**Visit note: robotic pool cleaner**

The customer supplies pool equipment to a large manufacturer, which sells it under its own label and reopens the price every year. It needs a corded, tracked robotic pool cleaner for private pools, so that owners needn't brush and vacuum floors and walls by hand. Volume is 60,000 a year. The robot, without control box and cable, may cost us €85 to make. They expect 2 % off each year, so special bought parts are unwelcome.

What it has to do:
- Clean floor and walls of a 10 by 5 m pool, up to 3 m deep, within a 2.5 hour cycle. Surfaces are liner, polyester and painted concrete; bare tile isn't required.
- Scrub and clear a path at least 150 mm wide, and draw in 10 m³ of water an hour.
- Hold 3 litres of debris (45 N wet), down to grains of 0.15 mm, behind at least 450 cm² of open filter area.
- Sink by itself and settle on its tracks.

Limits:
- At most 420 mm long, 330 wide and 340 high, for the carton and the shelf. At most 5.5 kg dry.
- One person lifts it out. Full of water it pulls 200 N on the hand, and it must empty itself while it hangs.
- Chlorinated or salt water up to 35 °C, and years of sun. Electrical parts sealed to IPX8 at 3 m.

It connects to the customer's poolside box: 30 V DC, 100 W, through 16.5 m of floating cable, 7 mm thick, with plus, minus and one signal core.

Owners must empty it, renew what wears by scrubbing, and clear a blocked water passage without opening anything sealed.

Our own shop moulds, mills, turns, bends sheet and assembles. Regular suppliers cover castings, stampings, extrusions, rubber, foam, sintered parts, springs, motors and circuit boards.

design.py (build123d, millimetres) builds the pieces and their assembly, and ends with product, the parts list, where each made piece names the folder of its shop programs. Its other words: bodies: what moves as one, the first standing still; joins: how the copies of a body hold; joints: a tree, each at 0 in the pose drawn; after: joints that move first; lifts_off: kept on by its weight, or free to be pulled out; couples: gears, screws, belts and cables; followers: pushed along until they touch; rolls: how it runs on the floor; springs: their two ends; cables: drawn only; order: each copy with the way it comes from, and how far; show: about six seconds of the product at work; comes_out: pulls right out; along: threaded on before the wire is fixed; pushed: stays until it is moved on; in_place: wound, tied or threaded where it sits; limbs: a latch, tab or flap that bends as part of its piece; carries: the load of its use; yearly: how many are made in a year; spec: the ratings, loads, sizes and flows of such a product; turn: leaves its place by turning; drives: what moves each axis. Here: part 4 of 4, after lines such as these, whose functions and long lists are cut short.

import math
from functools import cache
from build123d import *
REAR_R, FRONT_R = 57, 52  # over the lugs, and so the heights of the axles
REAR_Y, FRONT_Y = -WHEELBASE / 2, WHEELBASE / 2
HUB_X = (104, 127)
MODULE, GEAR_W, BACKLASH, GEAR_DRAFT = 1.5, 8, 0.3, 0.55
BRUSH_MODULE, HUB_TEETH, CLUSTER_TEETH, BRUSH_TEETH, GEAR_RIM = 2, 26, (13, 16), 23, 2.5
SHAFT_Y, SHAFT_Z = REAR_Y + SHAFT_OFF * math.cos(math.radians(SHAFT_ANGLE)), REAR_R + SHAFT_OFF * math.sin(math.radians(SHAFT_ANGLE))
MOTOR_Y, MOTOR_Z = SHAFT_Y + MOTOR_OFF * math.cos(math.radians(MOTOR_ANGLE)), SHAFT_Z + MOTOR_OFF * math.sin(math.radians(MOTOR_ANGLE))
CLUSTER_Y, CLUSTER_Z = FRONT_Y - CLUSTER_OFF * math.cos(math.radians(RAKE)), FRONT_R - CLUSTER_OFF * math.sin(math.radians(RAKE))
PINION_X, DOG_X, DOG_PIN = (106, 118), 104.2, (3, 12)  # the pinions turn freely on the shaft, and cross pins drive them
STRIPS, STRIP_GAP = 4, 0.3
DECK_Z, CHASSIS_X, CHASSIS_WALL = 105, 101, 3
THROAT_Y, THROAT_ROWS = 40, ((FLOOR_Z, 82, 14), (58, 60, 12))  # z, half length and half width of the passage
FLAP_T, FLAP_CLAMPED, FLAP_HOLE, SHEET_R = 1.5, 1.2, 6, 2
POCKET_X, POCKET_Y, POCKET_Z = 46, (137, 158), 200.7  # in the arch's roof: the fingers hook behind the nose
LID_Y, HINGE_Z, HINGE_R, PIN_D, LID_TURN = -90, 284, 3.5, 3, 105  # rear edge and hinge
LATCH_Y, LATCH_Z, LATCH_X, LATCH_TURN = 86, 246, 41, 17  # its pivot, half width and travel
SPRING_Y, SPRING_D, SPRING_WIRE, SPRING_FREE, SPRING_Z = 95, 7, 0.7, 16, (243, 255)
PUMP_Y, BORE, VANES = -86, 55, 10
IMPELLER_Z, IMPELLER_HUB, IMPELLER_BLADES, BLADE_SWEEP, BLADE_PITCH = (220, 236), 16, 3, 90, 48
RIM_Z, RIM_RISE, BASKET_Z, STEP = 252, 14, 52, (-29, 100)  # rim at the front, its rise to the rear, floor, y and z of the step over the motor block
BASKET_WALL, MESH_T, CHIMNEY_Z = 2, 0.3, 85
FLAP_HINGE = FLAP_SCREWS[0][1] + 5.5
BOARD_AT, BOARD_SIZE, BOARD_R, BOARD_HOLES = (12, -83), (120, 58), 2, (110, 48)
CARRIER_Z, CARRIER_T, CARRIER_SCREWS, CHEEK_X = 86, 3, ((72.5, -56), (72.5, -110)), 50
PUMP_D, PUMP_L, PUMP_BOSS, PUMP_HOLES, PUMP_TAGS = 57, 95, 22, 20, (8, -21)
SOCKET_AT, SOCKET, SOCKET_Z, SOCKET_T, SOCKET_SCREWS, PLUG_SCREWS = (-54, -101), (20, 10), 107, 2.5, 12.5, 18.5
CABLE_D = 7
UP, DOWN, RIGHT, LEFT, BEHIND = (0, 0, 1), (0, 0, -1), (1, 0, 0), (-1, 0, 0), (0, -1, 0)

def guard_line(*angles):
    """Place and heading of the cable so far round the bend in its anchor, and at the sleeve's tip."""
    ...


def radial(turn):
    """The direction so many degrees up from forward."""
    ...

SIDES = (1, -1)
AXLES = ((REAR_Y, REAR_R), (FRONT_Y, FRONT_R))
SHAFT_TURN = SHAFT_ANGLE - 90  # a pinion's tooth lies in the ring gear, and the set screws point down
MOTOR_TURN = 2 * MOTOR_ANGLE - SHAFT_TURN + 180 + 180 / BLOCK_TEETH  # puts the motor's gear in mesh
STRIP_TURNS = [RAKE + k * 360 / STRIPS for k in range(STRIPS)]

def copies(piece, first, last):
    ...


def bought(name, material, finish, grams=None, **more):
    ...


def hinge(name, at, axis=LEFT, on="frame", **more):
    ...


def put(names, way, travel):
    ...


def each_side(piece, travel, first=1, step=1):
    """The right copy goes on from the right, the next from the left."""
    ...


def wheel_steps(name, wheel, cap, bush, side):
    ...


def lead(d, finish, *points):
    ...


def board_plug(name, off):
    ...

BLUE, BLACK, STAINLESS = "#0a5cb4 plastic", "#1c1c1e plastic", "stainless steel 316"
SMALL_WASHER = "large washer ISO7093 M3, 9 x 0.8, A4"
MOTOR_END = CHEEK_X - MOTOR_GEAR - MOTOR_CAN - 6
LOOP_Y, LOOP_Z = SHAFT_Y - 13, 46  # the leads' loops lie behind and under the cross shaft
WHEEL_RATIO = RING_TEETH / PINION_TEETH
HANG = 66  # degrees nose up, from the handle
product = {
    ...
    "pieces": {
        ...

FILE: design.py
        "Pinion pin": bought("headed knurled pin 6 x 22, A4", STAINLESS, "steel", 6),
        "Cross pin": bought("ISO2338 3x12", STAINLESS, "steel"),
        "Clip": bought("DIN6799 6", STAINLESS, "steel"),
        "Set screw": bought("ISO4026 M4x5", STAINLESS, "steel"),
        "Axle washer": bought("large washer ISO7093 M5, 15 x 1, A4", STAINLESS, "steel", 1.2),
        "Impeller washer": bought(SMALL_WASHER, STAINLESS, "steel", 0.35),
        "Flap washer": bought(SMALL_WASHER, STAINLESS, "steel", 0.35),
        # the set screws and these three come with a locking patch, which their names leave out
        "Axle screw": bought("ISO7045 M5x12", STAINLESS, "steel"),
        "M4 screw": bought("ISO7045 M4x10", STAINLESS, "steel"),
        "M3 screw": bought("ISO7045 M3x8", STAINLESS, "steel"),
        "Screw": bought("TAPPING 3.5x13", STAINLESS, "steel"),
        "Small screw": bought("TAPPING 2.9x9.5", STAINLESS, "steel"),
    },
    "bodies": {
        "frame": ["Chassis-1"],
        "gear motor": ["Gearbox shaft-1", "Motor gear-1", "Set screw-1"],
        "cross shaft": ["Cross shaft-1", "Shaft gear-1", "Set screw-2", "Left pinion-1", *copies("Cross pin", 1, 2), *copies("Clip", 1, 2), *copies("Bearing inner ring", 1, 2)],
        "right pinion": ["Right pinion-1"],
        "right rear wheel": ["Rear wheel-1", "Rear hub cap-1", *copies("Bush", 1, 2)],
        "left rear wheel": ["Rear wheel-2", "Rear hub cap-2", *copies("Bush", 3, 4)],
        "right front wheel": ["Front wheel-1", "Front hub cap-1", *copies("Bush", 5, 6)],
        "left front wheel": ["Front wheel-2", "Front hub cap-2", *copies("Bush", 7, 8)],
        "brush pinion": ["Brush pinion-1"],
        "brush": [*copies("Brush drum", 1, 2), *copies("Brush strip", 1, STRIPS), *copies("Bush", 9, 10)],
        "impeller": ["Pump shaft-1", "Impeller-1", "Impeller washer-1", "M3 screw-1"],
        "lid": ["Lid-1", "Lid trim-1", "Latch spring-1"],
        "latch": ["Latch-1", *copies("Latch pin", 1, 2)],
        "basket": ["Basket-1", "Rim gasket-1", "Front mesh-1", "Inlet flap-1", *copies("Side mesh", 1, 2), *copies("Flap washer", 1, 3), *copies("Small screw", 10, 12)],
    },
    "joins": [
        *[[f"Bush-{k}", hub, "press"] for n, hub in enumerate((*copies("Rear wheel", 1, 2), *copies("Front wheel", 1, 2))) for k in (2 * n + 1, 2 * n + 2)],
        *[[f"{end} hub cap-{k}", f"{end} wheel-{k}", "snap"] for end in ("Rear", "Front") for k in (1, 2)],
        *[[f"Bush-{8 + k}", f"Brush drum-{k}", "press"] for k in (1, 2)],
        *[[name, drum_half, "snap"] for name in copies("Brush strip", 1, STRIPS) for drum_half in copies("Brush drum", 1, 2)],
        *[[name, "Chassis-1", "press"] for name in copies("Axle", 1, 2)],
        *[[name, "Cross shaft-1", "press"] for name in (*copies("Cross pin", 1, 2), *copies("Bearing inner ring", 1, 2))],
        *[[name, "Cross shaft-1", "snap"] for name in copies("Clip", 1, 2)],
        *[[name, "Motor housing-1", "press"] for name in (*copies("Bearing outer ring", 1, 2), *copies("Shaft seal", 1, 4))],
        *[[name, "Base plate-1", "snap"] for name in copies("Push rivet", 1, 3)],
        ["Pinion pin-1", "Pinion bracket-1", "press"],
        ["Cowl-1", "Float cover-1", "snap"],
        *[[name, "Upper body-1", "press"] for name in copies("Hinge pin", 1, 2)],
        *[[name, "Latch-1", "press"] for name in copies("Latch pin", 1, 2)],
        ["Main float-1", "Base plate-1", "press"],
        ["Skew float-1", "Lower body-1", "press"],
        *[[name, "Basket-1", "glue"] for name in ("Rim gasket-1", "Front mesh-1", *copies("Side mesh", 1, 2))],
        ["Lid trim-1", "Lid-1", "glue"],
        ["Desiccant-1", "Housing closure-1", "rests"],
    ],

    "joints": [
        hinge("gear motor", (CHEEK_X, MOTOR_Y, MOTOR_Z)),
        hinge("cross shaft", (0, SHAFT_Y, SHAFT_Z)),
        hinge("right pinion", (PINION_X[0], SHAFT_Y, SHAFT_Z)),
        *[hinge(f"{side} {end} wheel", (way * sum(HUB_X) / 2, y, z)) for end, (y, z) in zip(("rear", "front"), AXLES) for side, way in zip(("right", "left"), SIDES)],
        hinge("brush pinion", (CHASSIS_X, CLUSTER_Y, CLUSTER_Z)),
        hinge("brush", (0, FRONT_Y, FRONT_R)),
        hinge("impeller", (0, PUMP_Y, IMPELLER_Z[0]), UP),
        hinge("lid", (0, LID_Y, HINGE_Z), RIGHT, range=[0, LID_TURN], after={"latch": LATCH_TURN}, holds_by=["Latch-1", "Upper body-1"]),
        hinge("latch", (0, LATCH_Y, LATCH_Z), RIGHT, "lid", range=[0, LATCH_TURN]),
        {"name": "basket", "type": "slide", "on": "frame", "moves": "basket", "at": (0, THROAT_Y, BASKET_Z), "axis": UP, "range": [0, 250], "comes_out": True, "lifts_off": True, "after": {"latch": LATCH_TURN, "lid": LID_TURN}},
    ],
    "couples": [
        {"follows": "cross shaft", "drive": "gear motor", "ratio": -1, "between": ["Shaft gear-1", "Motor gear-1"]},
        {"follows": "left rear wheel", "drive": "cross shaft", "ratio": 1 / WHEEL_RATIO, "between": ["Rear wheel-2", "Left pinion-1"]},
        {"follows": "right rear wheel", "drive": "right pinion", "ratio": 1 / WHEEL_RATIO, "between": ["Rear wheel-1", "Right pinion-1"]},
        *[{"follows": f"{side} front wheel", "drive": f"{side} rear wheel", "between": [f"Front wheel-{k}", f"Rear wheel-{k}"], "belt": f"Track-{k}"} for k, side in ((1, "right"), (2, "left"))],
        {"follows": "brush pinion", "drive": "right front wheel", "ratio": -HUB_TEETH / CLUSTER_TEETH[0], "between": ["Brush pinion-1", "Front wheel-1"]},
        {"follows": "brush", "drive": "brush pinion", "ratio": -CLUSTER_TEETH[1] / BRUSH_TEETH, "between": ["Brush drum-1", "Brush pinion-1"]},
    ],
    "followers": [{"joint": "right pinion", "between": ["Right pinion-1", "Cross pin-1"], "pushed": True}],
    "drives": [
        {"joint": "gear motor", "by": ["Gearbox-1", "Gearbox shaft-1"], "rated": 1.5, "peak": 1.5, "speed": 110 * 6},  # the bridge limits its current to the rated 1 A
        {"joint": "impeller", "by": ["Pump motor-1", "Pump shaft-1"], "rated": 0.15, "peak": 0.3, "speed": 2800 * 6},
    ],
    "rolls": {"along": (0, 1, 0), "wheels": [["left rear wheel", "Rear wheel-2"]], "driven_by": "left rear wheel"},
    "limbs": [{"name": "inlet flap", "of": "Inlet flap-1", "box": [(-70, FLAP_HINGE, -1), (70, THROAT_Y + 25, FLAP_T + 1)], "at": (0, FLAP_HINGE, CHIMNEY_Z + FLAP_T), "axis": RIGHT, "range": [0, 70]}],
    "springs": [{"copy": "Latch spring-1", "from": ["lid", (0, SPRING_Y, SPRING_Z[1])], "to": ["latch", (0, SPRING_Y, SPRING_Z[0])]}],
    # Supply: 30 V DC, 3.5 A from the poolside control box, whose button and timer cut it; the box and the 16.5 m floating cable stand outside the robot.
    # 30 V rail: anchor, plug, socket, three cores (plus, minus, signal) to J1, fuse F1 4 A, suppressor D2. 3.3 V rail, 10 mA: from U1, for controller U2 and tilt sensor U4. 5 V rail, 2 mA: from U6, for gate driver U5.
    # Gear motor, 24 V by PWM, 1 A at most: H-bridge U3 with shunt, J2, two leads. Pump motor, 24 V by PWM, 2.5 A, with its own thermal cut-out: switch Q1 with shunt, J3, two leads.
    # No brakes and no encoders: the two currents tell of walls and of running dry. Water between two bare pads of the coated board stops both motors.
    # The floating cable is drawn from its plug to the tip of its anchor only, simplified. Its loop of 370 mm reaches the motor block while the base is let down.
    # The leads in the motor block have a loop of 55 mm or more, so that they are plugged in before it is shut.
    "cables": [
        lead(CABLE_D, "light grey rubber", ((*SOCKET_AT, SOCKET_Z + SOCKET_T + 11), UP), ((*SOCKET_AT, 218), UP), ((-74, -92, 241), (-40, 18, 0)), ((-94, -83, 218), DOWN), ((-88, -83, 184), (0.2, 0, -1)),
             ((-82, -106, 160), (0.1, -1, 0)), ((-80, -129, 186), UP), ((-52, -122, 216), (1, 0.1, 0)), ((-26, -126, 215), (1, -0.35, -0.05)), *guard_line(0, 45, 90)),
        *[lead(2, colour, ((SOCKET_AT[0] + 5 * k, SOCKET_AT[1], SOCKET_Z - 17), DOWN), ((SOCKET_AT[0] + 5 * k, SOCKET_AT[1] - 3, CARRIER_Z - 8), (0, -1, -1.5)), ((SOCKET_AT[0] + 5 * k - 4, LOOP_Y, SHAFT_Z), DOWN),
               ((-66 + 3 * k, LOOP_Y + 10, LOOP_Z), (0, 1, -0.3)), ((-60 + 3 * k, MOTOR_Y - 4 * k - 8, LOOP_Z - 10 + 2.5 * k), RIGHT), ((-40, SHAFT_Y + 7 - 3 * k, LOOP_Z + 1), (1, -0.8, 0)), (board_plug("supply", 3.96 * k), DOWN))
          for k, colour in ((-1, "orange rubber"), (0, "black rubber"), (1, "yellow rubber"))],
        *[lead(2, colour, ((k * PUMP_TAGS[0], PUMP_Y + PUMP_TAGS[1], CARRIER_Z - 7), DOWN), ((28, LOOP_Y, SHAFT_Z + 3 + 2 * k), RIGHT), ((46 + 2 * k, LOOP_Y, SHAFT_Z - 6), DOWN), ((24, LOOP_Y + 2, LOOP_Z - 2 * k), LEFT),
               (board_plug("pump", 1.98 * k), DOWN)) for k, colour in ((-1, "red rubber"), (1, "black rubber"))],
        *[lead(1.6, colour, ((MOTOR_END, MOTOR_Y + 12 * k, MOTOR_Z), LEFT), ((MOTOR_END - 12, MOTOR_Y + 9 + 4 * k, MOTOR_Z + 13), LEFT), ((MOTOR_END - 22, MOTOR_Y + 9 + 4 * k, MOTOR_Z), DOWN),
               ((MOTOR_END - 5, BOARD_AT[1] + 3 + 3 * k, LOOP_Z + 3), (1, -1, 0)), (board_plug("traction", 1.98 * k), DOWN)) for k, colour in ((-1, "red rubber"), (1, "black rubber"))],
    ],
    "order": [
        {"put": ["Chassis-1"]},
        {"group": "body", "steps": [
            {"put": ["Lower body-1"]}, put("Cable anchor-1", DOWN, 90), put(copies("Screw", 45, 46), DOWN, 90), put("Skew float-1", UP, 100),  # the cable's plug goes through the hatch first
            {"group": "top", "steps": [{"put": ["Upper body-1"]}, put("Float cover-1", DOWN, 160), put(copies("Small screw", 3, 5), DOWN, 80)]},
            put("@top", UP, 140), put(copies("Screw", 25, 28), DOWN, 140)]},
        put("@body", UP, 40), put(copies("Screw", 29, 34), DOWN, 110),
        {"group": "base", "steps": [
            {"put": ["Base plate-1"]}, put("Drain flap-1", BEHIND, 35), put(copies("Push rivet", 1, 3), BEHIND, 35),
            {"group": "motor block", "steps": [
                {"put": ["Motor housing-1"]}, put("Socket O-ring-1", UP, 110), put("Socket-1", UP, 130), put(copies("Small screw", 13, 14), UP, 130),
                {"group": "motors", "steps": [
                    {"put": ["Motor carrier-1"]}, put(["Pump motor-1", "Pump shaft-1"], UP, 20), put(copies("M4 screw", 1, 2), DOWN, 50),
                    put(["Gearbox-1", "Traction motor-1", "Gearbox shaft-1"], LEFT, 160), put(copies("M3 screw", 2, 5), RIGHT, 40), put("Motor gear-1", RIGHT, 30), put("Set screw-1", radial(MOTOR_TURN), 20)]},
                put("@motors", DOWN, 200), put(copies("Screw", 1, 4), DOWN, 70), put("Shaft seal-3", UP, 55), put("Shaft seal-4", UP, 50),
                {"put": ["Shaft gear-1"], "path": [(GEAR_W, 0, 0), (0, 0, -50)]}, put("Cross shaft-1", LEFT, 230), put("Set screw-2", radial(SHAFT_TURN), 30),
                put(["Bearing outer ring-1", "Bearing inner ring-1"], RIGHT, 40), put(["Bearing outer ring-2", "Bearing inner ring-2"], LEFT, 40), *each_side("Shaft seal", 30),
                put(copies("Cross pin", 1, 2), radial(SHAFT_TURN), 30),
                {"group": "closure", "steps": [
                    {"put": ["Housing closure-1"]}, put("Housing O-ring-1", UP, 10), put("Desiccant-1", UP, 30), put("Control board-1", UP, 25), put(copies("Small screw", 6, 9), UP, 30)]},
                put("@closure", DOWN, 30), put(copies("Screw", 5, 20), DOWN, 40),
                put("Impeller-1", UP, 20), put("Impeller washer-1", UP, 10), put("M3 screw-1", UP, 20), put("Right pinion-1", RIGHT, 20), put("Left pinion-1", LEFT, 20), put("Clip-1", DOWN, 20), put("Clip-2", UP, 20)]},
            put("@motor block", UP, 90), put(copies("Screw", 21, 24), UP, 200), put("Main float-1", UP, 170),
            put("Plug-1", UP, 130), put(copies("Small screw", 1, 2), UP, 130)]},  # the base lies under the body for this, within the cable's reach
        put("@base", DOWN, 270), put(copies("Screw", 35, 38), DOWN, 100), put("Flow guide-1", UP, 80), put("Cowl-1", UP, 40), put("Small screw-15", UP, 40),
        {"group": "brush", "steps": [
            {"put": ["Brush strip-1"]}, put(copies("Brush drum", 1, 2), radial(STRIP_TURNS[0] + 180), 50), *[put(f"Brush strip-{k + 1}", radial(STRIP_TURNS[k]), 30) for k in range(1, STRIPS)], *each_side("Bush", 15, 9)]},
        {"put": ["@brush"], "path": [(0, 70, 0), (0, 0, -110)]}, put(copies("Axle", 1, 2), RIGHT, 260),
        {"group": "brush drive", "steps": [{"put": ["Pinion bracket-1"]}, put("Brush pinion-1", LEFT, 25), put("Pinion pin-1", LEFT, 30)]},
        put("@brush drive", RIGHT, 45), put(copies("Screw", 43, 44), RIGHT, 30),
        *wheel_steps("right rear wheel", "Rear wheel-1", "Rear hub cap-1", 1, RIGHT), *wheel_steps("left rear wheel", "Rear wheel-2", "Rear hub cap-2", 3, LEFT),
        *wheel_steps("right front wheel", "Front wheel-1", "Front hub cap-1", 5, RIGHT), *wheel_steps("left front wheel", "Front wheel-2", "Front hub cap-2", 7, LEFT),
        *[step for piece in ("Axle washer", "Axle screw") for step in (put([f"{piece}-1", f"{piece}-3"], RIGHT, 35), put([f"{piece}-2", f"{piece}-4"], LEFT, 35))],
        {"put": copies("Track", 1, 2), "in_place": "wound"},  # they are endless, and are stretched over the wheels' flanges
        put("Right cover-1", RIGHT, 40), put("Left cover-1", LEFT, 40), put(copies("Screw", 39, 40), RIGHT, 50), put(copies("Screw", 41, 42), LEFT, 50),
        {"group": "basket", "steps": [{"put": ["Basket-1"]}, put("Inlet flap-1", UP, 190), put(copies("Flap washer", 1, 3), UP, 190), put(copies("Small screw", 10, 12), UP, 200),
                                      put([*copies("Side mesh", 1, 2), "Front mesh-1"], UP, 200), put("Rim gasket-1", UP, 20)]},
        put("@basket", UP, 250),
        {"group": "lid", "steps": [{"put": ["Lid-1"]}, put("Lid trim-1", UP, 20), put("Latch spring-1", DOWN, 40), put("Latch-1", DOWN, 40), *each_side("Latch pin", 90)]},
        {**put("@lid", UP, 60), "turn": {"at": (0, LID_Y, HINGE_Z), "axis": RIGHT, "angle": LID_TURN}}, *each_side("Hinge pin", 60),  # the lid goes on open, and its latch swings aside as it is shut
    ],
    "show": [
        {"move": {"impeller": 720, "inlet flap": 70}, "seconds": 0.4},
        {"move": {"gear motor": -1320, "impeller": 4680}, "seconds": 2, "steady": True},
        {"move": {"gear motor": -660, "impeller": 6660}, "seconds": 1, "steady": True},
        {"move": {"impeller": 6840, "inlet flap": 0}, "seconds": 0.2},
        {"move": {"latch": LATCH_TURN}, "seconds": 0.3},
        {"move": {"lid": LID_TURN}, "seconds": 0.8},
        {"move": {"basket": 200}, "seconds": 0.8},
        {"move": {"basket": 0}, "seconds": 0.6},
        {"move": {"lid": 0}, "seconds": 0.6},
        {"move": {"latch": 0}, "seconds": 0.2},
    ],
    "carries": [{"on": ["Basket-1"], "newtons": 45}],  # 3 litres of wet debris
    "spec": {
        "size": [290, 370, 300], "grams": 5500, "volts": 30, "watts": 100,
        # full of water: lifted by the handle, and hanging from it nose up
        "loads": [{"on": "Lower body-1", "newtons": 200, "way": UP, "at": (0, sum(POCKET_Y) / 2, POCKET_Z)}, {"on": "Lower body-1", "newtons": 200, "way": radial(90 - HANG), "at": (0, POCKET_Y[1], POCKET_Z - 10)}],
    },
}
